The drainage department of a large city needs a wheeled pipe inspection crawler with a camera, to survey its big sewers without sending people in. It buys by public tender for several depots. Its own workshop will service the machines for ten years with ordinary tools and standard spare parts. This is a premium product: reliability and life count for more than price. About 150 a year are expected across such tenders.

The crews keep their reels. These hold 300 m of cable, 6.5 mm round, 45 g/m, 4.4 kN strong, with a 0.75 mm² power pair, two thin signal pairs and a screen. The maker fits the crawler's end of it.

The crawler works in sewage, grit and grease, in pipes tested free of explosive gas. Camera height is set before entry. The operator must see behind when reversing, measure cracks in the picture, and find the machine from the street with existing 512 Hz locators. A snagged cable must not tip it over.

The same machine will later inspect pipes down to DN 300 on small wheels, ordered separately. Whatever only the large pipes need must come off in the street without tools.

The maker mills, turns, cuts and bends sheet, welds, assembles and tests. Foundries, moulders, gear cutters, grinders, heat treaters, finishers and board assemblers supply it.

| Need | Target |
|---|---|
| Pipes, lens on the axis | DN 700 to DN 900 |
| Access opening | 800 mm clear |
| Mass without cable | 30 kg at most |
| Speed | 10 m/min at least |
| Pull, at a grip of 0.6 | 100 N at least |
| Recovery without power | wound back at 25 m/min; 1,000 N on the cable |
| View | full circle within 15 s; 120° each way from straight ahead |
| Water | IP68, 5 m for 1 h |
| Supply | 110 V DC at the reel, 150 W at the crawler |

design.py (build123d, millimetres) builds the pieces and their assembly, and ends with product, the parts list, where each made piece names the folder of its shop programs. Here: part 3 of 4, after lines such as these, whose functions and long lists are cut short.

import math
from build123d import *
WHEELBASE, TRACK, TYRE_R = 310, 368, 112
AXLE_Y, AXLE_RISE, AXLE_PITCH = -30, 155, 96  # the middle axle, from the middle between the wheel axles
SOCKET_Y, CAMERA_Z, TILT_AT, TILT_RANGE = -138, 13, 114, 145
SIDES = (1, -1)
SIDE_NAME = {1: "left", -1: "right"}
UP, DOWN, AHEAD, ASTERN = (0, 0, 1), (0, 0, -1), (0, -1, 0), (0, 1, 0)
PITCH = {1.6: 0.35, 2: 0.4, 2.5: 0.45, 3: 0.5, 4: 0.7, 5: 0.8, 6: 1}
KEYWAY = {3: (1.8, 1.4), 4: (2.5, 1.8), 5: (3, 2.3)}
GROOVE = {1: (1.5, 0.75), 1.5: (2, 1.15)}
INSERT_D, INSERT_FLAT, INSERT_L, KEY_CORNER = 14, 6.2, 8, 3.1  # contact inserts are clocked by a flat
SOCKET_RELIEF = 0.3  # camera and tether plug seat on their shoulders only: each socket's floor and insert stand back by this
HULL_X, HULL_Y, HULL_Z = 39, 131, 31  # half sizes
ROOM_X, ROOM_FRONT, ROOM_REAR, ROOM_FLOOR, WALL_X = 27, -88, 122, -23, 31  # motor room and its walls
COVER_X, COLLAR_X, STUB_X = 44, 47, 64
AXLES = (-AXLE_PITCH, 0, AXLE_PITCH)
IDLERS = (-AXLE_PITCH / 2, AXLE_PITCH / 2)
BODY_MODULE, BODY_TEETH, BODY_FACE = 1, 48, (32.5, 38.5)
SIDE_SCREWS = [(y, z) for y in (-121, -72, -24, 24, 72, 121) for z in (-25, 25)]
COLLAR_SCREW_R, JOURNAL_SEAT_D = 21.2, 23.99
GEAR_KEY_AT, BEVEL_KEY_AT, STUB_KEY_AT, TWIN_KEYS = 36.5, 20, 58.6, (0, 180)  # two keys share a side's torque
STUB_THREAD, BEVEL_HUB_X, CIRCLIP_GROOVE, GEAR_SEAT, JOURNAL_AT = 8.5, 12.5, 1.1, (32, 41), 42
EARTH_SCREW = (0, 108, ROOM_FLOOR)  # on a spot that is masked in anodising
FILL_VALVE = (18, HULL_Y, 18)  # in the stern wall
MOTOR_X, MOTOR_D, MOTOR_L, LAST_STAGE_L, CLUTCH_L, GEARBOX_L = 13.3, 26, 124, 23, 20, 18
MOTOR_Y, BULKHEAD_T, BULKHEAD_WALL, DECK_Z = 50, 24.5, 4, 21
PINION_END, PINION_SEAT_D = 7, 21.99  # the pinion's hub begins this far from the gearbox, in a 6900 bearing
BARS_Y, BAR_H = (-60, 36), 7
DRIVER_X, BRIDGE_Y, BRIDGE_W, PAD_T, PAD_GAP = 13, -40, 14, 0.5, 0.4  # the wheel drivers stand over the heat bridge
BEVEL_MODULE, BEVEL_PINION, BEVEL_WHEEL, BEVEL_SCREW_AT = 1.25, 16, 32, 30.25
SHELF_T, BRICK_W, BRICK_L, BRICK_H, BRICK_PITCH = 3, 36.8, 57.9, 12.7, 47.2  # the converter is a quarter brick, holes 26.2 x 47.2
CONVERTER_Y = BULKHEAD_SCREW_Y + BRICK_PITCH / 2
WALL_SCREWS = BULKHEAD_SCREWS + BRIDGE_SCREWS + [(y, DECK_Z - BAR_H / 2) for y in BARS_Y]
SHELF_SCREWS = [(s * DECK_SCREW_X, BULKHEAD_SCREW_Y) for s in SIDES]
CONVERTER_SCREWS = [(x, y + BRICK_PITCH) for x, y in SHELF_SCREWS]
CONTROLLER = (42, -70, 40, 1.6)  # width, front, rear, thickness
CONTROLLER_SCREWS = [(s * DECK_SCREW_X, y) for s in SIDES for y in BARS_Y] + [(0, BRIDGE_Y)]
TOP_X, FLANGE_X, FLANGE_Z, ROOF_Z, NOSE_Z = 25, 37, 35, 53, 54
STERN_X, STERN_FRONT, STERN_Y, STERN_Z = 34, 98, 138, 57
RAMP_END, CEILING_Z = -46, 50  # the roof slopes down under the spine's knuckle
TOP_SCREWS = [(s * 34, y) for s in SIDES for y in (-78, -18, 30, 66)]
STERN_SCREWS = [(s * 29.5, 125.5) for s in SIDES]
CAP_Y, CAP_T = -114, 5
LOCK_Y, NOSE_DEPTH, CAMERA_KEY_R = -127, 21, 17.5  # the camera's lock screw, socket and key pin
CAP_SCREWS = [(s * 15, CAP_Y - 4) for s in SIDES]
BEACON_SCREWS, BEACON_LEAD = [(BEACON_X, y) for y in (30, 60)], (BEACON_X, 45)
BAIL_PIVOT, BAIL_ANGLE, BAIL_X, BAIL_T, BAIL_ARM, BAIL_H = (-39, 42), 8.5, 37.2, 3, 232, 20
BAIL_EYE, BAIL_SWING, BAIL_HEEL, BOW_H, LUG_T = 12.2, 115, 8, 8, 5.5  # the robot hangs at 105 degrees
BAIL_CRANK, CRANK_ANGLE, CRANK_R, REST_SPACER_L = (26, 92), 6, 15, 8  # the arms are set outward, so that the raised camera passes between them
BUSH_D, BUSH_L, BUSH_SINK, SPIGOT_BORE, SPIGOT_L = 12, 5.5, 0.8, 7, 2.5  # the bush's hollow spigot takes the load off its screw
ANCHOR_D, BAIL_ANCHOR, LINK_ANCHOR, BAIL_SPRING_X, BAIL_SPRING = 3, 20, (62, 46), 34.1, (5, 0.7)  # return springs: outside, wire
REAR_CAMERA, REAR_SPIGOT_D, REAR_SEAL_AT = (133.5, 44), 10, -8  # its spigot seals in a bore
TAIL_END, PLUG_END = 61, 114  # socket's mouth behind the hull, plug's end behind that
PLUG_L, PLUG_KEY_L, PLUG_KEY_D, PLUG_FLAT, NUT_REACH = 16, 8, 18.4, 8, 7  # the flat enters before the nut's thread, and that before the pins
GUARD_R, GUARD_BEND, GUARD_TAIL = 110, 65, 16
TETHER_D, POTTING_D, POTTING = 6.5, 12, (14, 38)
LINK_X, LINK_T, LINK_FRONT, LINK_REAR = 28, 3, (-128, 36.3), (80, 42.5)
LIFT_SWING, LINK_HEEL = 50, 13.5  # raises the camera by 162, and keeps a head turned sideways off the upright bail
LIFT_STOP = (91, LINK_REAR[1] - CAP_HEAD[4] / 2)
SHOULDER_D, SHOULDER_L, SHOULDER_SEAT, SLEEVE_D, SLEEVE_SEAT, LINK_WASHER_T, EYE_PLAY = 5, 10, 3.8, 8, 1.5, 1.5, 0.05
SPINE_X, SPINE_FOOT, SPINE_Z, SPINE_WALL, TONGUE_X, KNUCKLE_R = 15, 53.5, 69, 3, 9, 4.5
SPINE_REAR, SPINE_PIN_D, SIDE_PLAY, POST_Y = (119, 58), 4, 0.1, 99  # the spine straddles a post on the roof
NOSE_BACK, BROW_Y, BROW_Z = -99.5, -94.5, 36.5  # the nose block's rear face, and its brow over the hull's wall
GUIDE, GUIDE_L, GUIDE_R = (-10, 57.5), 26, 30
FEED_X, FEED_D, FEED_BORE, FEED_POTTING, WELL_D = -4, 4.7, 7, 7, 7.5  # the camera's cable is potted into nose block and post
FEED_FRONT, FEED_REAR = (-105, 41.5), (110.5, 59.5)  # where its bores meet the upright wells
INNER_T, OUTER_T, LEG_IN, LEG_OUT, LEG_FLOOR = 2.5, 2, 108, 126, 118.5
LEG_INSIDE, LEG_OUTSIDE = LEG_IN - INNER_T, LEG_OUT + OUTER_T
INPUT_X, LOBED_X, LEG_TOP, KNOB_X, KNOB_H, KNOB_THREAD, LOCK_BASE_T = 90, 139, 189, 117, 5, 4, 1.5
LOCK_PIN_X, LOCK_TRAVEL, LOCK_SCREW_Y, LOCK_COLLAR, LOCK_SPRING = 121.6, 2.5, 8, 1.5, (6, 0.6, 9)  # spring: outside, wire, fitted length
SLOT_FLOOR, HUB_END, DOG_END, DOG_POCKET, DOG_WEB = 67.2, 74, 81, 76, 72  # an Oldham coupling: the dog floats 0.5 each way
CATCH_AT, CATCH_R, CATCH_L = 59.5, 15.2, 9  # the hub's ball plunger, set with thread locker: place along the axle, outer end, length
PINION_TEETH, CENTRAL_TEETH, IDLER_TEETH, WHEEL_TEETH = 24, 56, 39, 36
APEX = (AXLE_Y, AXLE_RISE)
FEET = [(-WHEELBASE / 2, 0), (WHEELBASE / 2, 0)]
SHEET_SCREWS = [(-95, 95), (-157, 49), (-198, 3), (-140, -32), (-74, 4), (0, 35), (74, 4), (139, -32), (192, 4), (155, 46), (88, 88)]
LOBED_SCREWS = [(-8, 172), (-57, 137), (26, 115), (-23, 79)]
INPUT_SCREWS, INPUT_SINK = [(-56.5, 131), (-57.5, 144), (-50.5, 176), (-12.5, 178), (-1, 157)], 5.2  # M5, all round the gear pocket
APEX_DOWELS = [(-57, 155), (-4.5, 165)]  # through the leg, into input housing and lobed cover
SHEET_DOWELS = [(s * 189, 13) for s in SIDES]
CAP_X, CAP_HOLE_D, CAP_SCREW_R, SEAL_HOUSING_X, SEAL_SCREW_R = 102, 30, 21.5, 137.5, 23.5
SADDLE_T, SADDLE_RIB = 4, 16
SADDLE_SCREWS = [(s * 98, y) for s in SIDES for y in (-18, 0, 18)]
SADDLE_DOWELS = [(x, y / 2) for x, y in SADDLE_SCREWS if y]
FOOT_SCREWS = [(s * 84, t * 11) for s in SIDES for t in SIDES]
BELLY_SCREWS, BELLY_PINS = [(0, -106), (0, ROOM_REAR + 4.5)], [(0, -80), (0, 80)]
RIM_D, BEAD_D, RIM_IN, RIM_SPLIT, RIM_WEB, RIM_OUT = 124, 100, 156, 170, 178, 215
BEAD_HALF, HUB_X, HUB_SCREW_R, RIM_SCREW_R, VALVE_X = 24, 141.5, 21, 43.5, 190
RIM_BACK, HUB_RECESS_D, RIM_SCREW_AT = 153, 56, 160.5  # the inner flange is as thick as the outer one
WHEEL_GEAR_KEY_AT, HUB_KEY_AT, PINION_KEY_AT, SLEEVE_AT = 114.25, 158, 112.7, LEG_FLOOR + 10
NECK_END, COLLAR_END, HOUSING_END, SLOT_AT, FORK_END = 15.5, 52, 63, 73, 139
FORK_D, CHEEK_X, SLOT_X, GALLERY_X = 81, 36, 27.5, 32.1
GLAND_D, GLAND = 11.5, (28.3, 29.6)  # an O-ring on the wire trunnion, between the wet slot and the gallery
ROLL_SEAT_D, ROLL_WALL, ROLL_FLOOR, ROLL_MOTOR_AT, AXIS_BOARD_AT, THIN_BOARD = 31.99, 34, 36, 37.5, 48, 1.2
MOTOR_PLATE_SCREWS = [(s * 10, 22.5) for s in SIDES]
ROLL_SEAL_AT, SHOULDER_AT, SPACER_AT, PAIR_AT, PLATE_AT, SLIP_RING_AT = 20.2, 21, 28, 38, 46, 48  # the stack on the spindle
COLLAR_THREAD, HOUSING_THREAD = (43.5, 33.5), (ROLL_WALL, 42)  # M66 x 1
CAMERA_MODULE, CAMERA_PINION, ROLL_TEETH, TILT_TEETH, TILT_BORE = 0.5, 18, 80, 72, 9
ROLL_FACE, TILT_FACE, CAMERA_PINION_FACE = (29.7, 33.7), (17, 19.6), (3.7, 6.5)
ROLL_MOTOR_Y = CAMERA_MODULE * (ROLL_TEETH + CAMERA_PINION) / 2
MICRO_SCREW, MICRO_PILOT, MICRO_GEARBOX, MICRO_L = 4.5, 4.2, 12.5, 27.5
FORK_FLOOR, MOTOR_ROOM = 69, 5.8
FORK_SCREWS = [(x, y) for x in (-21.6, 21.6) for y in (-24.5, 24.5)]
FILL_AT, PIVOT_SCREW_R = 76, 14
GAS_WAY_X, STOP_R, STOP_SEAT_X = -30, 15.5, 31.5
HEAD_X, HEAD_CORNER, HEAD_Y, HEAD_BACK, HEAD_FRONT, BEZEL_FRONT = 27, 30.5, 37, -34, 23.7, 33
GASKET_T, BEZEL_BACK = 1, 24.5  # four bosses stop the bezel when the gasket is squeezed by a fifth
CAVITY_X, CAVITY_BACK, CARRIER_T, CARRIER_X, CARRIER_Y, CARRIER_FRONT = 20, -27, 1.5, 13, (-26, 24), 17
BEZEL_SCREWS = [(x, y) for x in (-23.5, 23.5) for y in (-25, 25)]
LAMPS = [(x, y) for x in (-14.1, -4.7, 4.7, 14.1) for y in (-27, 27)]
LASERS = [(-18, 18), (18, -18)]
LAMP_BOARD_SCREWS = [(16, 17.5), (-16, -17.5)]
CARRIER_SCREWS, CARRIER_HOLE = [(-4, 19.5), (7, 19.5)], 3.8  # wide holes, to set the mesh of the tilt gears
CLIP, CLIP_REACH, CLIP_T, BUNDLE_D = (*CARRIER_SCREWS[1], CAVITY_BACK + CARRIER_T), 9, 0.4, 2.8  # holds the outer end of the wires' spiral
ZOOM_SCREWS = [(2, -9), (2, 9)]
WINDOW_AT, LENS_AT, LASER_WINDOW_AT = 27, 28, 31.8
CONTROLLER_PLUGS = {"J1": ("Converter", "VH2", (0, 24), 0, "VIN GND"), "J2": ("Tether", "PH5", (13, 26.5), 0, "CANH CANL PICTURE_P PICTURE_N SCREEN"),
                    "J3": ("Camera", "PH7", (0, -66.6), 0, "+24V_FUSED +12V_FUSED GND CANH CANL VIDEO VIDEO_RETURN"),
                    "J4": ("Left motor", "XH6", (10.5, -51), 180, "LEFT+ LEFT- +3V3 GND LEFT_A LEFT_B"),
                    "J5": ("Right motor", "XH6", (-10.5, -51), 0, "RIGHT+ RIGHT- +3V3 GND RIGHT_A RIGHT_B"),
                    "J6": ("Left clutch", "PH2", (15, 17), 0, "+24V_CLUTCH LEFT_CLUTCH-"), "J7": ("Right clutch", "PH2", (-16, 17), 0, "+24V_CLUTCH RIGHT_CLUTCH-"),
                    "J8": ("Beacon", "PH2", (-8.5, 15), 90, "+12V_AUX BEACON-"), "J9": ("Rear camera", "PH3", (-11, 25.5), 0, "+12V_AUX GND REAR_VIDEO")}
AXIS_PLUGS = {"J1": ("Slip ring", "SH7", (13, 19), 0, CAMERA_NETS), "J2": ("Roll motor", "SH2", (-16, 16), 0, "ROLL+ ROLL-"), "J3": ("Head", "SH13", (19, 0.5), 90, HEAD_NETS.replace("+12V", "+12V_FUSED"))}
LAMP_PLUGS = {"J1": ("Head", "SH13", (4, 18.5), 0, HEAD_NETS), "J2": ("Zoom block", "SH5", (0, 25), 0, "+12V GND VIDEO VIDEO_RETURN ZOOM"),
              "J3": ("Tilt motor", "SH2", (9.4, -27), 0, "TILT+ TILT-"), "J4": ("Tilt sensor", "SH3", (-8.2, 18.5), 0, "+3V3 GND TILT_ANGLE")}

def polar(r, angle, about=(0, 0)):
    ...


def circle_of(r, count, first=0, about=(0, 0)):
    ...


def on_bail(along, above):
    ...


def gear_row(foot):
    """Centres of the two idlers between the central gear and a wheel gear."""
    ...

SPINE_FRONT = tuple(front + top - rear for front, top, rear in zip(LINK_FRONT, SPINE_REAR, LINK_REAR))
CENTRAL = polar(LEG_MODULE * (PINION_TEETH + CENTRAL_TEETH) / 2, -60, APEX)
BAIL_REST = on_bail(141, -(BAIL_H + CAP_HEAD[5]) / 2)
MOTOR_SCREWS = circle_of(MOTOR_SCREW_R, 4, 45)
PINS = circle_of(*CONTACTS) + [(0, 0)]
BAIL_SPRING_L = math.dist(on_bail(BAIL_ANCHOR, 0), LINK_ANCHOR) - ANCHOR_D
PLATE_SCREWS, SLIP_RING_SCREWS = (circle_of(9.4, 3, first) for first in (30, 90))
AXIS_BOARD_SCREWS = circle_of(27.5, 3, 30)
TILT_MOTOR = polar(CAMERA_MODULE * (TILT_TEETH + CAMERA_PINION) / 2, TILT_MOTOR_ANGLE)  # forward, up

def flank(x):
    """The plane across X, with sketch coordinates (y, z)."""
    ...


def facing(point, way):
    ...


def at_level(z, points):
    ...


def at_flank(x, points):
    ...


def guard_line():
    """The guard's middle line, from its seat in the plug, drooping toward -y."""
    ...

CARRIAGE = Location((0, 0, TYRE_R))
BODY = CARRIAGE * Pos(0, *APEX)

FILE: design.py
CAMERA = BODY * Plane((0, SOCKET_Y, CAMERA_Z), (1, 0, 0), AHEAD).location
HEAD = CAMERA * Pos(0, 0, TILT_AT)
TAIL = BODY * Plane((0, HULL_Y, 0), (-1, 0, 0), ASTERN).location
GUARD = TAIL * Pos(0, 0, TAIL_END + PLUG_END)
FERRULE = GUARD * Pos(0, -GUARD_R) * Rot(GUARD_BEND, 0, 0) * Pos(0, GUARD_R, GUARD_TAIL)
FLIP = Rot(180, 0, 0)
NOSE_CONTACTS, TAIL_CONTACTS = CAMERA * Pos(0, 0, -NOSE_DEPTH), TAIL * Pos(0, 0, TAIL_END - PLUG_L) * Rot(0, 180, 0)  # the sockets are on the supply's side
NOSE_FLOOR, TAIL_FLOOR = NOSE_CONTACTS * Pos(0, 0, -SOCKET_RELIEF), TAIL_CONTACTS * Pos(0, 0, SOCKET_RELIEF)
EARTH = BODY * Pos(*EARTH_SCREW)

PLACES, BODIES, JOINS, JOINTS, COUPLES, STOPS, SPRINGS, LOOPS = {}, {"frame": []}, [], [], [], [], [], []


def copy(piece, place, body="frame", join=None):
    """Adds a copy, joined to another as (copy, kind), and gives its name."""
    PLACES.setdefault(piece, []).append(place)
    name = f"{piece}-{len(PLACES[piece])}"
    BODIES.setdefault(body, []).append(name)
    if join:
        JOINS.append([name, *join])
    return name


def screws(piece, frame, way, points, body="frame"):
    return [copy(piece, frame * facing(point, way), body) for point in points]


def bearing(piece, place, shaft, housing, floating=False):
    """Both rings; shaft and housing are (body, copy). The outer ring of a floating bearing slides in its seat."""
    return [copy(f"{piece} inner ring", place, shaft[0], (shaft[1], "press")), copy(f"{piece} outer ring", place, housing[0], None if floating else (housing[1], "press"))]


def put(copies, way=None, travel=60, **more):
    return {"put": [copies] if isinstance(copies, str) else copies, **({"from": way, "travel": travel} if way else {}), **more}


def built_aside(name, steps, way=None, travel=60, **more):
    return [{"group": name, "steps": steps}, put("@" + name, way, travel, **more)]


def across(side, centre=(0, 0), turn=0):
    """The frame of a cross shaft: z outward, x turned from +y toward +z."""
    return Plane((0, *centre), (0, *polar(1, turn)), (side, 0, 0)).location


def along(z):
    return Pos(0, 0, z)


def seated(face, cord, way=1):
    """Where an O-ring's middle lies in the groove of a face."""
    return along(face - way * GROOVE[cord][1] / 2)


def keyed(d, width, z):
    return Pos(d / 2 - KEYWAY[width][0], 0, z)


def twin_keys(piece, at, seat, body, join=None):
    frames = [at * Rot(0, 0, turn) for turn in TWIN_KEYS]
    return [put(copy(piece, frame * seat, body, join), Plane(frame).x_dir, 20) for frame in frames]


def stop(joint, at, *between):
    STOPS.append({"joint": joint, "at": at, "between": between})


def spring(piece, place, length, moving, on="frame"):
    """A coil spring along the z of its place, from one body to another."""
    name = copy(piece, place, on)
    SPRINGS.append({"copy": name, "from": [on, place.position], "to": [moving, (place * along(length)).position]})
    return name


def hinge(name, place, axis=(1, 0, 0), on="frame", **more):
    JOINTS.append({"name": name, "type": "hinge", "on": on, "moves": name, "at": place.position, "axis": axis, **more})
    return name


def meshed(turn, teeth, centre, mate_teeth, mate_centre):
    """How far the mate is turned, for its gap to face this gear's tooth."""
    line = math.degrees(math.atan2(mate_centre[1] - centre[1], mate_centre[0] - centre[0]))
    return (line + 180 + ((line - turn) * teeth + 180) / mate_teeth) % (360 / mate_teeth)


def couple(follower, driver, ratio):
    """Follower and driver are (joint, gear)."""
    COUPLES.append({"follows": follower[0], "drive": driver[0], "ratio": ratio, "between": [follower[1], driver[1]]})

def fit_gear_train(s):
    """Axles and idlers of one side: the steps before the motors go in, those after them, and the bevel wheel."""
    side, out, inward = SIDE_NAME[s], (s, 0, 0), (-s, 0, 0)
    before, gears, after, train = [], [], [], {}
    cover = copy("Side cover", BODY * across(s))
    after += [put(copy("Side seal", BODY * across(s) * seated(HULL_X, 1.5)), out), put(cover, out),
              put(screws("Side screw", BODY * across(s), UP, at_level(COVER_X - 3, SIDE_SCREWS)), out)]
    for y, name in zip(IDLERS, ("front idler", "rear idler")):
        at = BODY * across(s, (y, 0), 180 / BODY_TEETH)
        body = hinge(f"{side} {name}", at)
        pin = copy("Body idler pin", at, join=("Hull-1", "press"))
        gear = copy("Body idler", at, body)
        cup = copy("Body needle cup", at * along(WALL_X - 0.2), body, (gear, "press"))
        gears += [put(pin, out), *built_aside(body, [put(gear), put(cup, out)], out)]
        train[y] = body, gear
    for y, name in zip(AXLES, ("front axle", "drive", "rear axle")):
        at = BODY * across(s, (y, 0))
        body = hinge(f"{side} {name}", at)
        axle = copy("Drive axle" if y > 0 else "Stub axle", at, body)
        gear = copy("Axle gear", at, body, (axle, "press"))
        collar = copy("Axle collar", at)
        # Gear and both bearings are pressed on while the axle stands on the anvil; hull and collar then slide over the outer rings
        steps = [put(axle), *twin_keys("Axle gear key", at, keyed(12, 4, GEAR_KEY_AT), body), put(gear, inward),
                 put(bearing("Journal bearing", at * along(JOURNAL_AT), (body, axle), ("frame", collar), floating=True), out),
                 put(bearing("Wall bearing", at * along(ROOM_X), (body, axle), ("frame", "Hull-1"), floating=True), inward)]
        if y > 0:
            steps += twin_keys("Small key", at, keyed(10, 3, BEVEL_KEY_AT), body)
            bevel = body, copy("Bevel wheel", at * along(MOTOR_X), body)
            before += [*built_aside(body, steps, out), put(bevel[1], path=[(-18 * s, 0, 0), (0, 0, 70)]),
                       put(copy("Circlip", at * along(BEVEL_HUB_X - 1), body), path=[(-6 * s, 0, 0), (0, 0, 70)])]
        else:
            gears += built_aside(body, steps, out)
        after += [put(copy("Collar seal", at * seated(COVER_X, 1)), out),
                  *built_aside(f"{body} collar", [put(collar), put(copy("Axle seal", at * along(52) * FLIP, join=(collar, "press")), inward)], out),
                  put(screws("Collar screw", at, UP, at_level(COLLAR_X, circle_of(COLLAR_SCREW_R, 4, 45))), out),
                  *twin_keys("Stub key", at, keyed(12, 4, STUB_KEY_AT), body, (axle, "glue"))]  # bonded, as four of the stubs run bare
        train[y] = body, gear
    for idler, axle in zip(IDLERS, AXLES[::2]):
        couple(train[idler], train[0], -1)
        couple(train[axle], train[idler], -1)
    return before, gears + after, bevel


def drive_frame(x, y):
    return BODY * Plane((x, y, 0), (-1, 0, 0), ASTERN).location


def fit_drives(bevels):
    block = copy("Bulkhead", drive_frame(0, MOTOR_Y))
    steps = [put(block)]
    for s, bevel in zip(SIDES, bevels):
        at = drive_frame(s * MOTOR_X, MOTOR_Y) * Rot(0, 0, 180)
        body = hinge(f"{SIDE_NAME[s]} motor", at, ASTERN)
        apex = at * along(AXLE_PITCH - MOTOR_Y) * Rot(0, 180, 0)
        pinion = copy("Bevel pinion", apex, body)
        bearings = [put(bearing(piece, at * along(z), (body, pinion), ("frame", block)), AHEAD) for piece, z in (("Journal bearing", BULKHEAD_T - 6), ("Pinion bearing", PINION_END))]
        steps += [put([copy("Drive motor", at), copy("Drive motor shaft", at, body)], AHEAD), put(screws("Motor screw", at, UP, at_level(BULKHEAD_WALL, MOTOR_SCREWS)), ASTERN),
                  *built_aside(f"{body} pinion", [put(pinion), *bearings], ASTERN), put(screws("Pinion screw", apex, ASTERN, [(0, 6.5, BEVEL_SCREW_AT)], body), DOWN)]
        couple((body, pinion), bevel, s * BEVEL_WHEEL / BEVEL_PINION)
    return [*built_aside("drives", steps, path=[(0, -8, 0), (0, 0, 70)]),
            put([copy("Cross bar", BODY * Pos(0, y, DECK_Z - BAR_H / 2)) for y in BARS_Y], UP),
            put(copy("Heat bridge", BODY), UP),  # with thermal paste on both ends
            *(put(screws("Bulkhead screw", BODY, (s, 0, 0), at_flank(s * WALL_X, WALL_SCREWS)), (s, 0, 0)) for s in SIDES)]


def fit_ends():
    socket = copy("Tail socket", TAIL)
    return [*(put(copy(piece, BODY * facing(FILL_VALVE, ASTERN) * along(z)), ASTERN) for piece, z in (("Fill valve seal", 0), ("Fill valve", 1))),
            put(copy("Tail seal", TAIL * seated(0, 1.5)), ASTERN),
            *built_aside("tail", [put(copy("Pin insert", TAIL_FLOOR, join=(socket, "glue"))), put(socket, AHEAD, 80)], ASTERN),
            *(put(copy(piece, EARTH * along(z)), UP, 70) for piece, z in (("Earth lug", 0), ("Earth lock washer", 0.8), ("Earth screw", 1.6))),
            *built_aside("converter", [put(copy("Converter shelf", BODY * along(DECK_Z))), put(copy("Converter", BODY * along(DECK_Z + SHELF_T)), UP),
                                       put(screws("Converter screw", BODY, UP, at_level(DECK_Z + SHELF_T + BRICK_H, CONVERTER_SCREWS)), UP)], UP),
            put(screws("Shelf screw", BODY, UP, at_level(DECK_Z + SHELF_T + BRICK_H, SHELF_SCREWS)), UP),
            put(copy("Thermal pad", BODY * Pos(0, BRIDGE_Y, DECK_Z - PAD_GAP / 2)), UP), put(copy("Controller board", BODY * along(DECK_Z)), UP),
            put(screws("Deck screw", BODY, UP, at_level(DECK_Z + CONTROLLER[3], CONTROLLER_SCREWS)), UP)]


def fit_lift():
    """The steps that go on the top cover before it closes the hull, and those for the links, which follow."""
    pivot, axis = lambda centre: BODY * Pos(0, *centre), (-1, 0, 0)
    arms = {1: hinge("lift", pivot(LINK_REAR), axis, range=[0, LIFT_SWING], holds_by=["Link washer-1", "Link-1"]), -1: hinge("right link", pivot(LINK_REAR), axis)}
    nose, spine = hinge("nose", pivot(LINK_FRONT), axis, "lift"), hinge("spine", pivot(SPINE_REAR), axis)
    LOOPS.extend({"between": [arm, nose], "at": pivot(centre).position, "axis": axis} for arm, centre in ((spine, SPINE_FRONT), (arms[-1], LINK_FRONT)))
    block = copy("Nose block", BODY, nose)
    stop("lift", 0, block, "Hull-1")
    stop("lift", LIFT_SWING, "Link-1", "Lift stop-1")
    channel, links = [put(copy("Spine", BODY, spine)), put(copy("Cable guide", BODY, spine), DOWN)], []
    for s, arm in arms.items():
        out, front, rear = (s, 0, 0), BODY * across(s, LINK_FRONT), BODY * across(s, LINK_REAR)
        channel.append(put(screws("Spine screw", BODY, out, [(s * SPINE_X, *GUIDE)], spine), out))
        link = copy("Link", BODY * flank(min(s * LINK_X, s * (LINK_X + LINK_T))).location, arm)
        anchor = copy("Spring anchor", BODY * across(s, LINK_ANCHOR) * along(LINK_X), arm, (link, "press"))
        links += [put(screws("Lift stop", BODY, out, [(s * LINK_X, *LIFT_STOP)]), out), put(copy("Link spacer", front * along(TOP_X), nose), out),
                  *built_aside(f"{SIDE_NAME[s]} arm", [put(link), put(anchor, out)], UP), put(copy("Front link screw", front * along(TOP_X - SHOULDER_SEAT), nose), out),
                  *(put(copy(piece, rear * along(LINK_X + x)), out) for piece, x in (("Link sleeve", -SLEEVE_SEAT), ("Link washer", LINK_T), ("Rear link screw", LINK_T + LINK_WASHER_T)))]
    # The potting also fills the nose block's well round the cores
    potting = [copy("Feed potting", BODY * facing((FEED_X, BROW_Y, FEED_FRONT[1]), AHEAD), nose, (block, "glue")),
               copy("Feed potting", BODY * facing((FEED_X, POST_Y, FEED_REAR[1]), ASTERN), join=("Top cover-1", "glue")),
               copy("Well potting", BODY * facing((FEED_X, FEED_FRONT[0], NOSE_Z), DOWN), nose, (block, "glue"))]
    return [*built_aside("spine", channel, UP), put(copy("Spine pin", BODY * across(1, SPINE_REAR) * along(-SPINE_X), join=("Top cover-1", "press")), (1, 0, 0)),
            *built_aside("nose", [put(block), put(copy("Socket insert", NOSE_FLOOR, nose, (block, "glue")), AHEAD)], AHEAD),
            put(copy("Knuckle pin", BODY * across(1, SPINE_FRONT) * along(-TOP_X), nose, (block, "press")), (1, 0, 0)), put(potting, in_place="poured")], links


def fit_top():
    eye = drive_frame(0, REAR_CAMERA[0]) * Pos(0, REAR_CAMERA[1])
    cover = [put(copy("Top cover", BODY)), *built_aside("rear camera", [put(copy("Rear camera", eye)), put(copy("Rear camera seal", eye * along(REAR_SEAL_AT)), AHEAD)], ASTERN),
             put([copy("Beacon seal", BODY * Pos(*at) * seated(ROOF_Z, 1)) for at in (*BEACON_SCREWS, BEACON_LEAD)], UP), put(copy("Beacon", BODY * along(ROOF_Z)), UP),
             put(screws("Beacon screw", BODY, DOWN, at_level(CEILING_Z, BEACON_SCREWS)), DOWN)]
    lift, links = fit_lift()
    pivot = BODY * Pos(0, *BAIL_PIVOT)
    bail = copy("Bail", pivot * Rot(BAIL_ANGLE, 0, 0), hinge("bail", pivot, range=[0, BAIL_SWING], holds_by="hand"))
    stop("bail", 0, bail, "Bail rest-1")
    stop("bail", BAIL_SWING, bail, "Hull-1")
    bow, pivots = [put(bail)], []
    for s, arm in zip(SIDES, ("lift", "right link")):
        out = (s, 0, 0)
        cover += [put(screws("Rear camera screw", BODY, out, [(s * STERN_X, *REAR_CAMERA)]), out), put(copy("Rest spacer", BODY * across(s, BAIL_REST) * along(STERN_X)), out),
                  put(screws("Bail rest", BODY, out, [(s * (STERN_X + REST_SPACER_L), *BAIL_REST)]), out)]
        hook = on_bail(BAIL_ANCHOR, 0)
        bow.append(put(copy("Spring anchor", BODY * across(s, hook) * along(BAIL_X + BAIL_T) * FLIP, "bail", (bail, "press")), out))
        pivots += [put(copy(piece, BODY * across(s, BAIL_PIVOT) * along(FLANGE_X + z)), out) for piece, z in (("Bail bush", 0), ("Bail screw", BUSH_L - BUSH_SINK))]
        coil = BODY * facing((s * BAIL_SPRING_X, *LINK_ANCHOR), Vector(0, *hook) - Vector(0, *LINK_ANCHOR)) * along(ANCHOR_D / 2)
        pivots.append(put(spring("Bail spring", coil, BAIL_SPRING_L, "bail", arm), UP))
    return [put(copy("Top seal", BODY * seated(HULL_Z, 1.5)), UP), *built_aside("top", cover + lift, UP),
            put(screws("Top screw", BODY, UP, at_level(FLANGE_Z, TOP_SCREWS)) + screws("Stern screw", BODY, UP, at_level(STERN_Z - 7, STERN_SCREWS)), UP),
            *links, *built_aside("bail", bow, UP), *pivots]


def fit_wheel(s, at, body, name):
    out, inward = (s, 0, 0), (-s, 0, 0)
    rim = copy("Outer rim", at, body)
    radial = Plane(at).x_dir
    wheel = [put(rim), put(copy("Tyre valve", at * facing((BEAD_D / 2, 0, VALVE_X), (-1, 0, 0)), body, (rim, "press")), path=[radial * -16, (50 * s, 0, 0)]),
             put(copy("Tyre", at * along(TRACK / 2), body, (rim, "press")), inward, 80), put(copy("Inner rim", at, body), inward),
             put(screws("Rim screw", at, DOWN, at_level(RIM_SCREW_AT, circle_of(RIM_SCREW_R, 4, 45)), body), inward),
             put(copy("Wheel hub", at, body), inward),
             *(put(screws(piece, at, UP, at_level(RIM_WEB + z, circle_of(HUB_SCREW_R, 3, 60)), body), out) for piece, z in (("Hub washer", 0), ("Hub screw", 1)))]
    return [put(copy("Hub key", at * keyed(15, 5, HUB_KEY_AT), body), radial, 20), *built_aside(name, wheel, out),
            put(copy("Wheel washer", at * along(RIM_WEB), body), out), put(copy("Wheel screw", at * along(RIM_WEB + 2), body), out)]


def fit_lock(s):
    """Pressed while the wheels are rolled, the knob's pin drops into the input shaft and locks it with the tongue upright.
    With both tongues so set and the two wing screws out, the crawler lifts off the carriage by its bail."""
    name = f"{SIDE_NAME[s]} lock"
    top = CARRIAGE * Pos(s * KNOB_X, AXLE_Y, LEG_TOP) * Rot(0, 0, 90 - 90 * s)
    at, rise = top * Pos(LOCK_PIN_X - KNOB_X, 0), LOCK_BASE_T + LOCK_TRAVEL
    JOINTS.append({"name": name, "type": "slide", "on": "frame", "moves": name, "at": at.position, "axis": DOWN, "range": [0, LOCK_TRAVEL],
                   "after": {"roll": round(TYRE_R * math.pi / 2 * PINION_TEETH / WHEEL_TEETH, 1)}})
    pin, base, knob = copy("Lock pin", at, name), copy("Lock base", top), copy("Lock knob", top * along(rise), name)
    stop(name, 0, pin, base)
    stop(name, LOCK_TRAVEL, knob, base)
    return [put(spring("Lock spring", at * along(-LOCK_COLLAR - LOCK_SPRING[2]), LOCK_SPRING[2], name), UP),
            *built_aside(name, [put(pin), put(copy("Lock pin seal", at * along(-15), name), DOWN)], UP), put(base, UP),
            put(screws("Lock base screw", top, UP, [(0, t * LOCK_SCREW_Y, LOCK_BASE_T) for t in SIDES]), UP),
            put(knob, UP), put(copy("Knob screw", at * along(rise + KNOB_H), name), UP)]


def fit_leg(s):
    """One leg with its gears, which are packed in waterproof grease, and apart from it the steps for its two wheels."""
    side, hand, out, inward = SIDE_NAME[s], SIDE_NAME[s].capitalize(), (s, 0, 0), (-s, 0, 0)
    own = CARRIAGE * across(s, turn=90 - 90 * s)
    flat = lambda x, t: CARRIAGE * flank(min(s * x, s * (x + t))).location
    housing, lobed, inlet = (copy(f"{hand} {piece}", own) for piece in ("leg housing", "lobed cover", "input housing"))
    apex, drive = CARRIAGE * across(s, APEX), f"{side} drive"
    shaft = copy("Input shaft", apex, drive)
    pinion = copy("Input pinion", apex, drive, (shaft, "press"))
    gears, closing, wheels = [], [], []

    def follow(driver, name, piece, teeth, centre):
        """The next gear of the row. Turns are counted from the front wheel."""
        joint, gear, *mesh = driver
        turn = meshed(*mesh, teeth, centre)
        at = CARRIAGE * across(s, centre, turn)
        body = hinge(f"{side} {name}", at)
        wheel = copy(piece, at, body)
        if name.startswith("rear"):
            couple((body, wheel), (joint, gear), -mesh[1] / teeth)
        else:
            couple((joint, gear), (body, wheel), -teeth / mesh[1])
        if centre not in FEET:
            gears.append(put(copy("Leg idler pin", at, join=(housing, "press")), inward))
            gears.extend(built_aside(body, [put(wheel), put(copy("Leg needle cup", at * along(LEG_IN + 0.2), body, (wheel, "press")), out)], inward))
        return body, wheel, turn, teeth, centre

    central = follow((drive, pinion, 0, PINION_TEETH, APEX), "central gear", "Central gear", CENTRAL_TEETH, CENTRAL)
    for foot, end in zip(FEET, ("front", "rear")):
        last = central
        for centre, name in zip(gear_row(foot), ("upper", "lower")):
            last = follow(last, f"{end} {name} idler", "Leg idler", IDLER_TEETH, centre)
        body, gear, turn, *_ = follow(last, f"{end} wheel", "Wheel gear", WHEEL_TEETH, foot)
        at, still = CARRIAGE * across(s, foot, turn), own * Pos(s * foot[0], 0)
        axle = copy("Wheel shaft", at, body, (gear, "press"))
        cap, gland = copy("Bearing cap", still), copy("Seal housing", still)
        gears += [put(bearing("Wheel bearing", at * along(LEG_FLOOR + 1), (body, axle), ("frame", housing)), out),
                  *built_aside(f"{body} shaft", [put(axle), put(copy("Leg gear key", at * keyed(15, 5, WHEEL_GEAR_KEY_AT), body), Plane(at).x_dir), put(gear, out, 80)], inward, 90)]
        closing += [*built_aside(f"{body} cap", [put(cap), put(bearing("Journal bearing", at * along(100.5), (body, axle), ("frame", cap), floating=True), out),
                                                 put(copy("Cap seal", still * seated(LEG_INSIDE, 1)), out)], inward),
                    put(screws("Bearing cap screw", still, DOWN, at_level(CAP_X, circle_of(CAP_SCREW_R, 3, 30))), inward),
                    put(copy("Seal sleeve", at, body, (axle, "glue")), out), put(copy("Foot seal", still * along(LEG_OUT + OUTER_T / 2)), out),
                    *built_aside(f"{body} seal", [put(gland), put(copy("Wheel seal", still * along(130), join=(gland, "press")), out)], out),
                    put(screws("Seal housing screw", still, UP, at_level(SEAL_HOUSING_X, circle_of(SEAL_SCREW_R, 3, 90))), out)]
        wheels += fit_wheel(s, at, body, body)
    inner = [put(inlet), put(copy("Input seal", apex * along(LEG_INSIDE - 14), join=(inlet, "press")), out),
             put(bearing("Input bearing", apex * along(LEG_INSIDE - 7), (drive, shaft), ("frame", inlet)), out), put(shaft, inward),
             put(copy("Input housing seal", apex * seated(LEG_INSIDE, 1.5)), out), put(copy("Leg gear key", apex * keyed(15, 5, PINION_KEY_AT), drive), ASTERN, 20),
             put(copy("Inner sheet", flat(LEG_INSIDE, INNER_T)), out), put(pinion, out)]
    dowels = [copy(piece, CARRIAGE * across(s, place) * along(x), join=(housing, "press"))
              for piece, places, x in (("Apex dowel", APEX_DOWELS, LEG_INSIDE - 4.75), ("Dowel", SHEET_DOWELS, LEG_INSIDE)) for place in places]
    dog = [put(copy(piece, place, drive), inward) for piece, place in (("Coupling dog", apex), ("Dog washer", apex * along(DOG_WEB - 1.2)), ("Dog screw", apex * along(DOG_WEB - 1.2) * FLIP))]
    leg = [put(housing), put(dowels, inward), *gears, put(copy("Leg seal", flat(LEG_IN + GROOVE[1.5][1] / 2, 0)), inward), *built_aside(f"{side} input", inner, inward),
           put(screws("Input screw", CARRIAGE, inward, at_flank(s * (INPUT_X + INPUT_SINK), INPUT_SCREWS)), inward),
           put(screws("Sheet screw", CARRIAGE, inward, at_flank(s * LEG_INSIDE, SHEET_SCREWS)), inward),
           put(copy("Outer sheet", flat(LEG_OUT, OUTER_T)), out), put(screws("Sheet screw", CARRIAGE, out, at_flank(s * LEG_OUTSIDE, SHEET_SCREWS)), out), *closing,
           put(copy("Apex seal", apex * along(LEG_OUT + OUTER_T / 2)), out),
           *built_aside(f"{side} lobed cover", [put(lobed), put(bearing("Journal bearing", apex * along(LEG_OUTSIDE), (drive, shaft), ("frame", lobed)), inward)], out),
           put(screws("Lobed screw", CARRIAGE, out, at_flank(s * (LOBED_X - 3.5), LOBED_SCREWS)), out),
           *dog, *fit_lock(s)]
    return [put(copy("Coupling hub", apex, drive), out), put(screws("Hub catch", apex, ASTERN, [(0, CATCH_R, CATCH_AT)], drive), (0, 0, s)), *built_aside(f"{side} leg", leg, out)], wheels


def fit_carriage():
    belly = BODY * along(-HULL_Z)
    saddle = copy("Saddle", belly)
    pins = [copy(piece, belly * Pos(*place, z), join=(saddle, "press")) for piece, places, z in (("Dowel", SADDLE_DOWELS, -5.5), ("Belly pin", BELLY_PINS, -10)) for place in places]
    legs, wheels = zip(*(fit_leg(s) for s in SIDES))
    return [*legs[0], *legs[1], *built_aside("saddle", [put(saddle), put(pins, UP)], DOWN, 30),
            put(screws("Saddle screw", belly, DOWN, at_level(-SADDLE_RIB, SADDLE_SCREWS + FOOT_SCREWS)) + screws("Belly screw", belly, DOWN, at_level(-SADDLE_T, BELLY_SCREWS)), DOWN, 30),
            *wheels[0], *wheels[1]]


def trunnion_frame(side):
    return HEAD * Plane((0, 0, 0), (0, 0, 1), (side, 0, 0)).location


ROLL_MOTOR = CAMERA * Pos(0, ROLL_MOTOR_Y, ROLL_MOTOR_AT) * FLIP
TILT_DRIVE = trunnion_frame(-1) * Pos(*TILT_MOTOR, CARRIER_X)


def fit_micro_motor(at, on, turn, fixed_gear, teeth, way):
    """A gear motor whose pinion walks round a fixed gear; way is where its shaft points."""
    back = tuple(-v for v in way)
    body = hinge(f"{on} motor", at, back, on)
    shaft = copy("Micro motor shaft", at * Rot(0, 0, turn), body)
    pinion = copy("Camera pinion", at * Rot(0, 0, turn), body, (shaft, "glue"))
    couple((body, pinion), (on, fixed_gear), teeth / CAMERA_PINION)
    return [put([copy("Micro motor", at, on), shaft], back), put(screws("Micro motor screw", at, UP, [(s * MICRO_SCREW, 0, 1.5) for s in SIDES], on), way), put(pinion, way)]


def fit_camera():
    roll = hinge("camera roll", CAMERA, AHEAD, "nose")
    tilt = hinge("camera tilt", HEAD, on=roll, range=[-TILT_RANGE, TILT_RANGE])
    neck, collar = copy("Camera neck", CAMERA, "nose"), copy("Roll collar", CAMERA, roll)
    spacer = copy("Bearing spacer", CAMERA, "nose", (neck, "glue"))
    ring = copy("Roll tolerance ring", CAMERA * along(ROLL_FACE[0]), "nose", (spacer, "press"))
    sun = copy("Roll gear", CAMERA, "nose", (ring, "press"))
    housing, fork, shell, bezel = copy("Roll housing", CAMERA, roll), copy("Fork", CAMERA, roll), copy("Head shell", HEAD, tilt), copy("Bezel", HEAD, tilt)
    slip_ring = copy("Slip ring", CAMERA * along(SLIP_RING_AT), "nose")
    steps = [put(neck), put(copy("Camera key", CAMERA * Pos(0, -CAMERA_KEY_R, -8), "nose", (neck, "press")), ASTERN), put(copy("Camera plug seal", CAMERA * along(-18.7), "nose"), ASTERN),
             *built_aside("collar", [put(collar), put(copy("Roll seal", CAMERA * along(ROLL_SEAL_AT) * FLIP, roll, (collar, "press")), ASTERN),
                                     put(bearing("Neck bearing", CAMERA * along(SHOULDER_AT), ("nose", neck), (roll, collar)), AHEAD)], AHEAD),
             *built_aside("roll clutch", [put(spacer), put(ring, ASTERN), put(sun, ASTERN)], AHEAD),
             *built_aside("roll drive", [put(housing), *(put(bearing("Roll bearing", CAMERA * along(PAIR_AT + z), ("nose", neck), (roll, housing)), ASTERN) for z in (4, 0)),
                                         put(copy("Housing seal", CAMERA * along(47), roll), ASTERN)], AHEAD),
             put(copy("End plate", CAMERA, "nose"), AHEAD), put(screws("End plate screw", CAMERA, UP, at_level(SLIP_RING_AT, PLATE_SCREWS), "nose"), AHEAD),
             *built_aside("roll motor", [put(copy("Motor plate", CAMERA * along(ROLL_FLOOR), roll)), *fit_micro_motor(ROLL_MOTOR, roll, 0, sun, ROLL_TEETH, ASTERN)], AHEAD),
             put(screws("Motor plate screw", CAMERA, UP, at_level(ROLL_MOTOR_AT, MOTOR_PLATE_SCREWS), roll), AHEAD),
             put([slip_ring, copy("Slip ring rotor", CAMERA * along(SLIP_RING_AT), roll)], AHEAD),
             put(screws("Slip ring screw", CAMERA, UP, at_level(SLIP_RING_AT + 2, SLIP_RING_SCREWS), "nose"), AHEAD),
             put(copy("Pin insert", NOSE_CONTACTS, "nose", (neck, "glue")), ASTERN, 30),
             put(copy("Roll magnet", CAMERA * along(SLIP_RING_AT + 2), "nose", (slip_ring, "glue")), AHEAD),
             put(copy("Axis board", CAMERA * along(AXIS_BOARD_AT), roll), AHEAD),
             put(screws("Board screw", CAMERA, UP, at_level(AXIS_BOARD_AT + THIN_BOARD, AXIS_BOARD_SCREWS), roll), AHEAD),
             put(copy("Fork seal", CAMERA * seated(HOUSING_END - 1, 1), roll), AHEAD),
             *built_aside("fork", [put(fork), put(copy("Check valve", CAMERA * Pos(GAS_WAY_X, 0, HOUSING_END - 1), roll, (fork, "press")), ASTERN)], AHEAD),
             put(screws("Fork screw", CAMERA, UP, at_level(FORK_FLOOR, FORK_SCREWS), roll), AHEAD, 90)]
    head, caps = [put(shell)], {}
    for s, piece in zip(SIDES, ("Wire trunnion", "Gear trunnion")):
        at, out = trunnion_frame(s), (s, 0, 0)
        cap = copy(piece, at, roll)
        head += [put(bearing("Tilt bearing", at * along(HEAD_X - 6), (roll, cap), (tilt, shell)), out), put(copy("Tilt seal", at * along(HEAD_X) * FLIP, tilt, (shell, "press")), out)]
        fitted = [put(cap, out)]
        if s > 0:
            fitted = [put(copy("Gland seal", at * along(sum(GLAND) / 2), roll), out),
                      *built_aside("trunnion", [put(cap), put(copy("Wire liner", at, roll, (cap, "glue")), (-1, 0, 0))], out)]
        caps[s] = [put(copy("Thrust washer", at * along(HEAD_X + 0.1), roll), AHEAD), put(copy("Trunnion seal", at * seated(CHEEK_X, 1), roll), out), *fitted,
                   put([copy("Trunnion screw", at * Pos(PIVOT_SCREW_R, 0, CHEEK_X + 1), roll), copy("Trunnion plug", at * along(FORK_D / 2), roll)], out)]
    right = trunnion_frame(-1)
    ring = copy("Tilt tolerance ring", right * along(TILT_FACE[0]), roll, ("Gear trunnion-1", "press"))
    gear = copy("Tilt gear", right, roll, (ring, "press"))
    carrier = copy("Carrier", HEAD, tilt)
    optics = [put(carrier), *fit_micro_motor(TILT_DRIVE, tilt, meshed(0, TILT_TEETH, (0, 0), CAMERA_PINION, TILT_MOTOR), gear, TILT_TEETH, (-1, 0, 0)),
              put(copy("Tilt sensor", right * along(CARRIER_X + CARRIER_T), tilt, (carrier, "glue")), (-1, 0, 0)),
              put(copy("Zoom block", HEAD * along(CAVITY_BACK + CARRIER_T), tilt), AHEAD), put(screws("Zoom screw", HEAD, DOWN, at_level(CAVITY_BACK, ZOOM_SCREWS), tilt), ASTERN)]
    front = [put(bezel), put(copy("Window seal", HEAD * seated(WINDOW_AT, 1.5), tilt), AHEAD), put(copy("Window", HEAD * along(WINDOW_AT), tilt), AHEAD),
             put(copy("Window nut", HEAD * along(WINDOW_AT + 2), tilt), AHEAD),
             put([copy("Lamp lens", HEAD * Pos(*p, LENS_AT), tilt, (bezel, "glue")) for p in LAMPS], AHEAD),
             put([copy("Laser window", HEAD * Pos(*p, LASER_WINDOW_AT), tilt, (bezel, "glue")) for p in LASERS], AHEAD),
             put([copy("Laser", HEAD * Pos(*p, BEZEL_BACK), tilt, (bezel, "glue")) for p in LASERS], ASTERN),
             put(copy("Lamp board", HEAD * along(BEZEL_BACK - THIN_BOARD), tilt), ASTERN),
             put(screws("Board screw", HEAD, DOWN, at_level(BEZEL_BACK - THIN_BOARD, LAMP_BOARD_SCREWS), tilt), ASTERN)]
    fill = right * Pos(FILL_AT - TILT_AT, 0, CHEEK_X)
    steps += [*built_aside("head", head, AHEAD, 80), put(screws("Stop pin", HEAD, (1, 0, 0), [(STOP_SEAT_X, -STOP_R, 0)], roll), (1, 0, 0)), *caps[-1],
              put(copy("Tilt magnet", right * along(TILT_FACE[0]), roll, ("Gear trunnion-1", "glue")), path=[(6, 0, 0), (0, -70, 0)]),
              *built_aside("tilt clutch", [put(gear), put(ring, (1, 0, 0))], path=[(6, 0, 0), (0, -70, 0)]),  # pressed on by a ram through the open left bearing
              *caps[1],
              *built_aside("optics", optics, path=[(0, -0.05, 0), (3.2, 0, 0), (0, -70, 0)]),
              put(copy("Carrier screw", HEAD * Pos(*CARRIER_SCREWS[0], CAVITY_BACK + CARRIER_T), tilt), AHEAD, 70),
              *(put(copy(piece, HEAD * Pos(*CLIP) * along(z), tilt), AHEAD, 70) for piece, z in (("Wire clip", 0), ("Clip screw", 2 * CLIP_T))),
              put(copy("Bezel gasket", HEAD * along((HEAD_FRONT + BEZEL_BACK - GASKET_T) / 2), tilt), AHEAD), *built_aside("bezel", front, AHEAD),
              put(screws("Bezel screw", HEAD, UP, at_level(BEZEL_FRONT - 4.5, BEZEL_SCREWS), tilt), AHEAD),
              put(copy("Fill plug seal", fill, roll), (-1, 0, 0)), put(copy("Fill plug", fill * along(1), roll), (-1, 0, 0))]
    return [*built_aside("camera", steps, AHEAD), put(screws("Camera lock", BODY, DOWN, [(0, LOCK_Y, CAMERA_Z - 22)], "nose"), DOWN),
            put(copy("Nose cap", BODY * along(NOSE_Z), "nose"), UP), put(screws("Cap screw", BODY, UP, at_level(NOSE_Z + CAP_T, CAP_SCREWS), "nose"), UP)]


def fit_tether():
    mouth = TAIL * along(TAIL_END)
    plug = copy("Tether plug", mouth)
    guard = copy("Bend guard", GUARD, join=(plug, "glue"))
    potting = copy("Potting", mouth * along(POTTING[0]), join=(plug, "glue"))  # takes the aramid's pull; it also fills the room round the cores
    steps = [put(copy("Socket insert", TAIL_CONTACTS, join=(plug, "glue"))), put(plug, ASTERN), put(potting, in_place="poured"),
             put(copy("Plug nut", mouth), ASTERN, 140), put(guard, ASTERN),
             put(copy("Guard ferrule", FERRULE, join=(guard, "crimp")), Plane(FERRULE).z_dir), put(copy("Tether plug seal", mouth * along(-5)), AHEAD)]
    return built_aside("tether end", steps, ASTERN)


def lay_out():
    """Places every copy, and gives the order of assembly."""
    steps = [put(copy("Hull", BODY))]
    before, after, bevels = zip(*(fit_gear_train(s) for s in SIDES))
    return steps + [*before[0], *before[1], *fit_drives(bevels), *after[0], *after[1], *fit_ends(), *fit_top(), *fit_carriage(), *fit_camera(), *fit_tether()]


def placed(piece, shape):
    return [place * shape for place in PLACES[piece]]


# What the pieces are made of, and what is bought

ALUMINIUM, SHEET_ALUMINIUM, STAINLESS, SHEET_STEEL = "aluminium 6061-T6", "aluminium 5052-H32", "stainless steel 303", "stainless steel 304"
AXLE_STEEL, SPRING_STEEL = "stainless steel 420", "stainless spring steel 301"
GEAR_STEEL, BRASS, ACETAL, NYLON, NITRILE = "case-hardening steel 16MnCr5", "brass C360", "acetal (POM)", "PA6", "rubber NBR"
SILVER, BLACK, BRIGHT, POLISHED, STEEL = "anodised aluminium", "#1c1d20 anodised aluminium", "stainless steel", "polished stainless steel", "steel"
BARE, DULL, PALE, PLASTIC, RUBBER = "aluminium", "#7d7f80 stainless steel", "#d5dadb plastic", "black plastic", "black rubber"

# The clutch follows the 31:1 gearbox and carries 1 N m at most. With it open, the wheels turn only the last stage: 710 rpm at 0.5 m/s
DRIVE_MOTOR = "modular planetary gear motor 26 mm with encoder, 24 V 40 W, 172:1, 52 rpm, 4.5 N m, with a 1.5 N m electromagnetic tooth clutch before its 5.56:1 output stage, open without power"
MICRO_MOTOR = "short-shaft high-power gear motor of size N20, 1000:1, 12 V, 30 rpm, 0.12 N m"
SLIP_RING = "capsule slip ring 12.5 mm with flange, 5 ways of 2 A and a 75 ohm video pair"
SCREWS = {  # all of stainless steel A4, and but for the earth screw, rear link screws, camera lock and fill plug (and the wing screws, listed apart) set with thread locker, which is no piece here
    "Side screw": "ISO4762 M3x8", "Collar screw": "ISO10642 M2.5x8", "Bulkhead screw": "ISO10642 M3x10", "Pinion screw": "ISO4026 M3x4",
    "Deck screw": "ISO7380 M3x6", "Beacon screw": "ISO7380 M3x6", "Rear camera screw": "ISO10642 M3x16",
    "Bail rest": "ISO4762 M5x16", "Rear link screw": "ISO7380 M6x16", "Spine screw": "ISO7380 M3x8",
    "Top screw": "ISO4762 M3x10", "Stern screw": "ISO4762 M3x25", "Cap screw": "ISO10642 M3x10", "Camera lock": "ISO4026 M4x12",
    "Input screw": "ISO4762 M5x25", "Sheet screw": "ISO7380 M4x10", "Lobed screw": "ISO4762 M3x14",
    "Knob screw": "ISO10642 M2.5x8", "Bearing cap screw": "ISO10642 M2.5x6", "Seal housing screw": "ISO10642 M3x16", "Saddle screw": "ISO4762 M6x25",
    "Dog screw": "ISO7380 M4x8", "Rim screw": "ISO4762 M5x20", "Hub screw": "ISO4762 M5x30", "Wheel screw": "ISO4762 M6x16",
    "End plate screw": "ISO10642 M2x6", "Slip ring screw": "ISO4762 M2x8", "Micro motor screw": "ISO4762 M1.6x3", "Board screw": "ISO4762 M2x5",
    "Fork screw": "ISO7380 M2.5x12", "Trunnion screw": "ISO7380 M2.5x6", "Trunnion plug": "ISO10642 M5x6", "Zoom screw": "ISO7380 M2.5x5",
    "Carrier screw": "ISO7380 M3x5", "Bezel screw": "ISO4762 M2.5x10", "Fill plug": "ISO7380 M4x5", "Bail screw": "ISO10642 M4x10",
    "Shelf screw": "ISO7380 M3x20", "Converter screw": "ISO7380 M3x16", "Earth screw": "ISO4762 M3x6", "Motor screw": "ISO4762 M2.5x8",
    "Lock base screw": "ISO4762 M4x8", "Motor plate screw": "ISO4762 M2x4", "Stop pin": "ISO4762 M3x6", "Clip screw": "ISO7380 M3x6", "Lift stop": "ISO4762 M4x5",
}
SEALING_SCREWS = ("Collar screw", "Bearing cap screw", "Fork screw", "Trunnion plug")  # their holes lead into dry rooms


def thread(d, start, end, pitch=None, male=False):
    return {"male": male, "d": d, "pitch": pitch or PITCH[d], "from": start, "to": end}


def face_threads(d, points, depth):
    return [thread(d, (u, v, 0), (u, v, depth)) for u, v in points]


# All of these but the plug nut's are set with thread locker too
HULL_THREADS = [thread(20, (0, HULL_Y, 0), (0, ROOM_REAR, 0), 1.5)]
SOCKET_THREADS = [thread(20, (0, 0, -8.5), (0, 0, -2.5), 1.5, True), thread(24, (0, 0, TAIL_END), (0, 0, TAIL_END - 10.5), 1.5, True)]
NUT_THREADS = [thread(24, (0, 0, -NUT_REACH), (0, 0, 1.5), 1.5)]
COLLAR_THREADS = [thread(66, *((0, 0, z) for z in COLLAR_THREAD), 1)]
HOUSING_THREADS = [thread(66, *((0, 0, z) for z in HOUSING_THREAD), 1, True)]
BEZEL_THREADS = [thread(36, (0, 0, BEZEL_FRONT), (0, 0, BEZEL_FRONT - 4.4), 1)]
WINDOW_THREADS = [thread(36, (0, 0, 4.2), (0, 0, 0), 1, True)]


def made(folder, material, finish, threads=None):
    return {"folder": folder, "material": material, "finish": finish, **({"threads": threads} if threads else {})}


def bought(name, material="stainless steel", finish=BRIGHT, grams=None, **more):
    return {"bought": name, "material": material, "finish": finish, **({"grams": grams} if grams else {}), **more}


def sealing_screw(name):
    standard, size = name.split()
    m, length = map(float, size[1:].split("x"))
    head, start = ("countersunk", -0.62 * m) if standard == "ISO10642" else ("button head", 0)
    return bought(f"{head} sealing screw {size} with an O-ring under its head, stainless", threads=[thread(m, (0, 0, start), (0, 0, -length), male=True)])


#   110 V, 1.6 A  isolated DC from the reel, which has its fuse and the stop button that cuts it: the drives stop and the clutches open.
#                 Tether, Tail, Converter feed. The tether's screen has a screw of its own in the hull, and carries no signal.
#                 The earth lug is crimped on one wire of 0.75 mm2; the controller's thin screen wire is soldered on at the tail insert.
#   24 V, 6.3 A   from the converter, 5 A at most, through a 7 A fuse: wheel motors (a DRV8871 each, limited to 2 A);
#                 on through 0.75 A: clutches; through 0.5 A: lamps and lasers
#   12 V, 1.2 A   from the controller's step-down converter, through 0.75 A: beacon, rear camera; through 1 A: roll and tilt motors
#                 (a DRV8871 each, limited to 0.3 A), and on through 0.5 A on the axis board: zoom block
#   3.3 V         from a regulator on the controller and one on the axis board: motor encoders, angle, slope and pressure sensors
#   The camera's supplies, CAN and video run through Camera feed, Neck, the slip ring, Rotor and Head link. The video is paired
#   with a return of its own, which meets ground only in the zoom block; the controller takes the difference of the two.
#   The slope sensor's interrupt stops both drives at 25 degrees of pitch, so that a caught tether cannot pull the robot over.

COLOURS = ("red", "black", "blue", "white", "brown", "orange", "yellow", "green", "violet", "grey", "pink", "turquoise", "white-black")
CAMERA_AMPS = [0.3, 0.6, 0.9, 0.05]
TETHER_CORES = [("+110V", "red 0.75 mm2", 1.6), ("0V", "black 0.75 mm2", 1.6), ("CANH", "blue", 0.05), ("CANL", "white", 0.05),
                ("PICTURE_P", "brown", 0.05), ("PICTURE_N", "orange", 0.05), ("PE", "green-yellow 0.75 mm2", 0.05)]  # the last is the screen


def points_in(frame, *points):
    return [[round(v, 2) for v in (frame * Pos(*point)).position] for point in points]


def way_in(frame, way):
    return [round(v, 3) for v in (frame * Pos(*way)).position - frame.position]


def wire_end(on, by, frame, at, out, row=(1, 0, 0), **more):
    return {"on": on, "by": by, "at": points_in(frame, at)[0], "out": way_in(frame, out), "row": way_in(frame, row), **more}


def insert_end(on, frame):
    """The solder cups behind a contact insert, which are wired before it is glued in."""
    way = 1 if on.startswith("Pin") else -1
    return wire_end(on, "solder", frame, (0, 0, INSERT_L * way), (0, 0, way), after=on, pins=dict(zip("1234567", points_in(frame, *at_level(INSERT_L * way, PINS)))))


def motor_end(on, frame, out):
    """The two terminals of a micro motor, which are wired before it goes in."""
    return wire_end(on, "solder", frame, (0, 0.9 * out, -MICRO_L - 1.2), (0, out, 0), after=on, pitch=8)


def stuck(on, frame, at, way, **more):
    return {"by": "glue", "on": on, "at": points_in(frame, at)[0], "along": way_in(frame, way), **more}


def wires(nets, size, amps, start="a", end="b"):
    return [[net, f"{start}.{pin}", f"{end}.{pin}", f"{size} PTFE {colour}", amps[min(pin, len(amps)) - 1]] for pin, (net, colour) in enumerate(zip(nets.split(), COLOURS), 1)]


def lead(name, unit, board, ref, run, size, amps, holds=None, after=None, cover=None, nets=None, **plug):
    """The wires from a unit to its plug on a board. amps: from pin 1 on; the last figure holds for the rest."""
    plugs = {"Controller board-1": CONTROLLER_PLUGS, "Axis board-1": AXIS_PLUGS, "Lamp board-1": LAMP_PLUGS}[board]
    return {"name": name, "after": after or board, "ends": {"a": unit, "b": {"board": board, "ref": ref, **plug}}, "holds": holds or {},
            "runs": [{"via": ["a", *run, "b"], "cover": cover} if cover else ["a", *run, "b"]], "wires": wires(nets or plugs[ref][-1], size, amps)}


def camera_feed():
    """Rides up with the lift: it slides through the spine's guide, so that the front joint gives the length that the rear one takes."""
    via, nets = lambda *points: points_in(BODY, *points), CONTROLLER_PLUGS["J3"][-1]
    front, rear = via((FEED_X, BROW_Y - FEED_POTTING, FEED_FRONT[1]), (FEED_X, POST_Y + FEED_POTTING, FEED_REAR[1]))
    strip = lambda on, at: {"on": on, "by": "strip", "at": at, "along": ASTERN}
    potted = lambda on, at, way: {"by": on, "at": [at[0], at[1] + way * FEED_POTTING / 2, at[2]], "along": ASTERN, "after": on}
    return {"name": "Camera feed", "after": "Knuckle pin-1",
            "ends": {"a": insert_end("Socket insert-1", NOSE_FLOOR), "front": strip("Nose block-1", front), "rear": strip("Top cover-1", rear),
                     "b": {"board": "Controller board-1", "ref": "J3", "fitted_in_place": True}},
            "holds": {"nose": potted("Feed potting-1", front, 1), "post": potted("Feed potting-2", rear, -1), "ceiling": stuck("Top cover-1", BODY, (FEED_X, 54, CEILING_Z - 1.5), AHEAD)},
            "runs": [["a", 35, *via((FEED_X, FEED_FRONT[0], 22), (FEED_X, FEED_FRONT[0], 34)), "front"],
                     ["front", FEED_POTTING / 2, "nose", 210, *via((FEED_X, -60, 52), (FEED_X, GUIDE[0], 63), (FEED_X - 5, 45, 57)), "post", FEED_POTTING / 2, "rear"],
                     ["rear", 70, *via((FEED_X, FEED_REAR[0], 52), (FEED_X, 100, 47)), "ceiling", 148, *via((-4, 25, 47), (14, -8, 44), (-8, -36, 42), (0, -56, 39)), "b"]],
            "wires": wires(nets, "AWG26", CAMERA_AMPS, "a", "front") + wires(nets, "AWG26", CAMERA_AMPS, "rear", "b"),
            "cables": [{"kind": "7x0.14 black PUR robot cable, CAN and video on twisted pairs", "d": FEED_D, "from": "front", "to": "rear",
                        "cores": [[net, start[2:], end[2:], kind.split()[-1], amps] for net, start, end, kind, amps in wires(nets, "AWG26", CAMERA_AMPS)]}]}


def body_harnesses():
    board, roof = "Controller board-1", DECK_Z + SHELF_T + BRICK_H
    via, joint = lambda *points: points_in(BODY, *points), (-1, 84, roof + 4)
    found = [{"name": "Tether", "after": "Socket insert-2",  # only its last 0.7 m, without the reel
              "ends": {"a": insert_end("Socket insert-2", TAIL_CONTACTS), "b": {"by": "open", "at": [260, 620, 3.5], "out": [-0.9, -0.4, 0]}},
              "holds": {"grip": {"by": "Potting-1", "at": points_in(TAIL, (0, 0, TAIL_END + sum(POTTING) / 2))[0], "along": ASTERN},
                        "crimp": {"by": "Bend guard-1", "at": points_in(FERRULE, (0, 0, -1))[0], "along": way_in(FERRULE, UP), "after": "Guard ferrule-1"}},
              "runs": [["a", 33, "grip", 228, *points_in(GUARD, *(tuple(guard_line() @ (k / 8)) for k in range(8))), "crimp", 420, [40, 446, 136], [120, 535, 72], [200, 595, 15], "b"]],
              "cables": [{"kind": "6x0.14 screened orange PUR cable in twisted pairs, with aramid braid, 600 V", "d": TETHER_D, "from": "a", "to": "b",
                          "cores": [[net, str(pin), str(pin), colour, amps] for pin, (net, colour, amps) in enumerate(TETHER_CORES, 1)]}]},
             {"name": "Tail", "after": board,
              "ends": {"a": insert_end("Pin insert-1", TAIL_FLOOR), "earth": wire_end("Earth screw-1", "ring M3", EARTH, (0, -10, 1.9), AHEAD, UP, drawn="Earth lug-1", after="Earth screw-1"),
                       "b": wire_end("Converter-1", "JST SM 2", BODY, joint, ASTERN, mates="Converter feed.b"), "c": {"board": board, "ref": "J2", "fitted_in_place": True}},
              "holds": {"top": stuck("Converter-1", BODY, (6, 111, roof + 1.9), AHEAD), "fork": {"at": via((0, 116, 0))[0], "along": AHEAD}},
              "runs": [["a", 60, "fork", 61, *via((2, 108, 8), (5, 119, 20), (6, 119, 37)), "top"], ["fork", 50, *via((0, 92, -6), (0, 88, -15)), "earth"],
                       ["top", 19, "b"], {"via": ["top", 94, *via((8, 86, 40), (8, 70, 41), (13, 40, 42)), "c"], "cover": "twisted"}],
              "wires": [["+110V", "a.1", "b.1", "AWG24 PTFE 600 V red", 1.6], ["0V", "a.2", "b.2", "AWG24 PTFE 600 V black", 1.6],
                        *([net, f"a.{pin + 2}", f"c.{pin}", f"AWG26 PTFE 600 V {colour}", amps] for pin, (net, colour, amps) in enumerate(TETHER_CORES[2:6], 1)),
                        ["PE", "a.7", "earth.1", "0.75 mm2 PTFE 600 V green-yellow"], ["PE>SCREEN", "a.7", "c.5", "AWG26 PTFE 600 V grey", 0.05]]},
             {"name": "Converter feed", "after": board,
              "ends": {"a": wire_end("Converter-1", "lead", BODY, (-1, 60, roof), UP), "b": wire_end("Converter-1", "JST SM 2", BODY, joint, AHEAD, mates="Tail.b")},
              "runs": [["a", 16, "b"]], "wires": wires("+110V 0V", "AWG24 600 V", [1.6])},
             lead("Supply", wire_end("Converter-1", "lead", BODY, (0, CONVERTER_Y - BRICK_L / 2, 30), AHEAD), board, "J1", [48, *via((0, 45, 35), (0, 34, 45))], "AWG18", [5]),
             camera_feed(),
             lead("Beacon", wire_end("Beacon-1", "lead", BODY, (*BEACON_LEAD, ROOF_Z), DOWN), board, "J8", [86, *via((0, 42, 43), (-17, 30, 45), (-16, 6, 44))], "AWG26", [0.1], cover="sleeve",
                  keyed="a red housing", fitted_in_place=True),
             lead("Rear camera", wire_end("Rear camera-1", "lead", BODY, (0, REAR_CAMERA[0] - 11, REAR_CAMERA[1]), AHEAD), board, "J9", [130, *via((1, 112, 40), (-7, 98, 39), (-8, 70, 39), (-8, 52, 24), (-11, 34, 41))],
                  "AWG26", [0.2, 0.2, 0.02], cover="sleeve", fitted_in_place=True)]
    across_x, up = polar(MOTOR_D / 2, 60)
    for n, s in enumerate(SIDES, 1):
        hand, x, reach = SIDE_NAME[s].capitalize(), s * MOTOR_X, "its lead reaches no other socket"
        found += [lead(f"{hand} motor", wire_end(f"Drive motor-{n}", "lead", BODY, (x, MOTOR_Y - MOTOR_L, 0), AHEAD), board, f"J{n + 3}",
                       [76, *via((x, -82, 8), (x, -77, 28), (x, -60, 41))], "AWG24", [1.7, 1.7, 0.02], keyed=reach),
                  lead(f"{hand} clutch", wire_end(f"Drive motor-{n}", "lead", BODY, (x + s * across_x, MOTOR_Y - LAST_STAGE_L - CLUTCH_L / 2, up), (s * across_x, 0, up)), board, f"J{n + 5}",
                       [50, *via((s * 24, 14, 20), (s * 21, 8, 28), (s * 18, 8, 38))], "AWG26", [0.17], keyed=reach)]
    return found
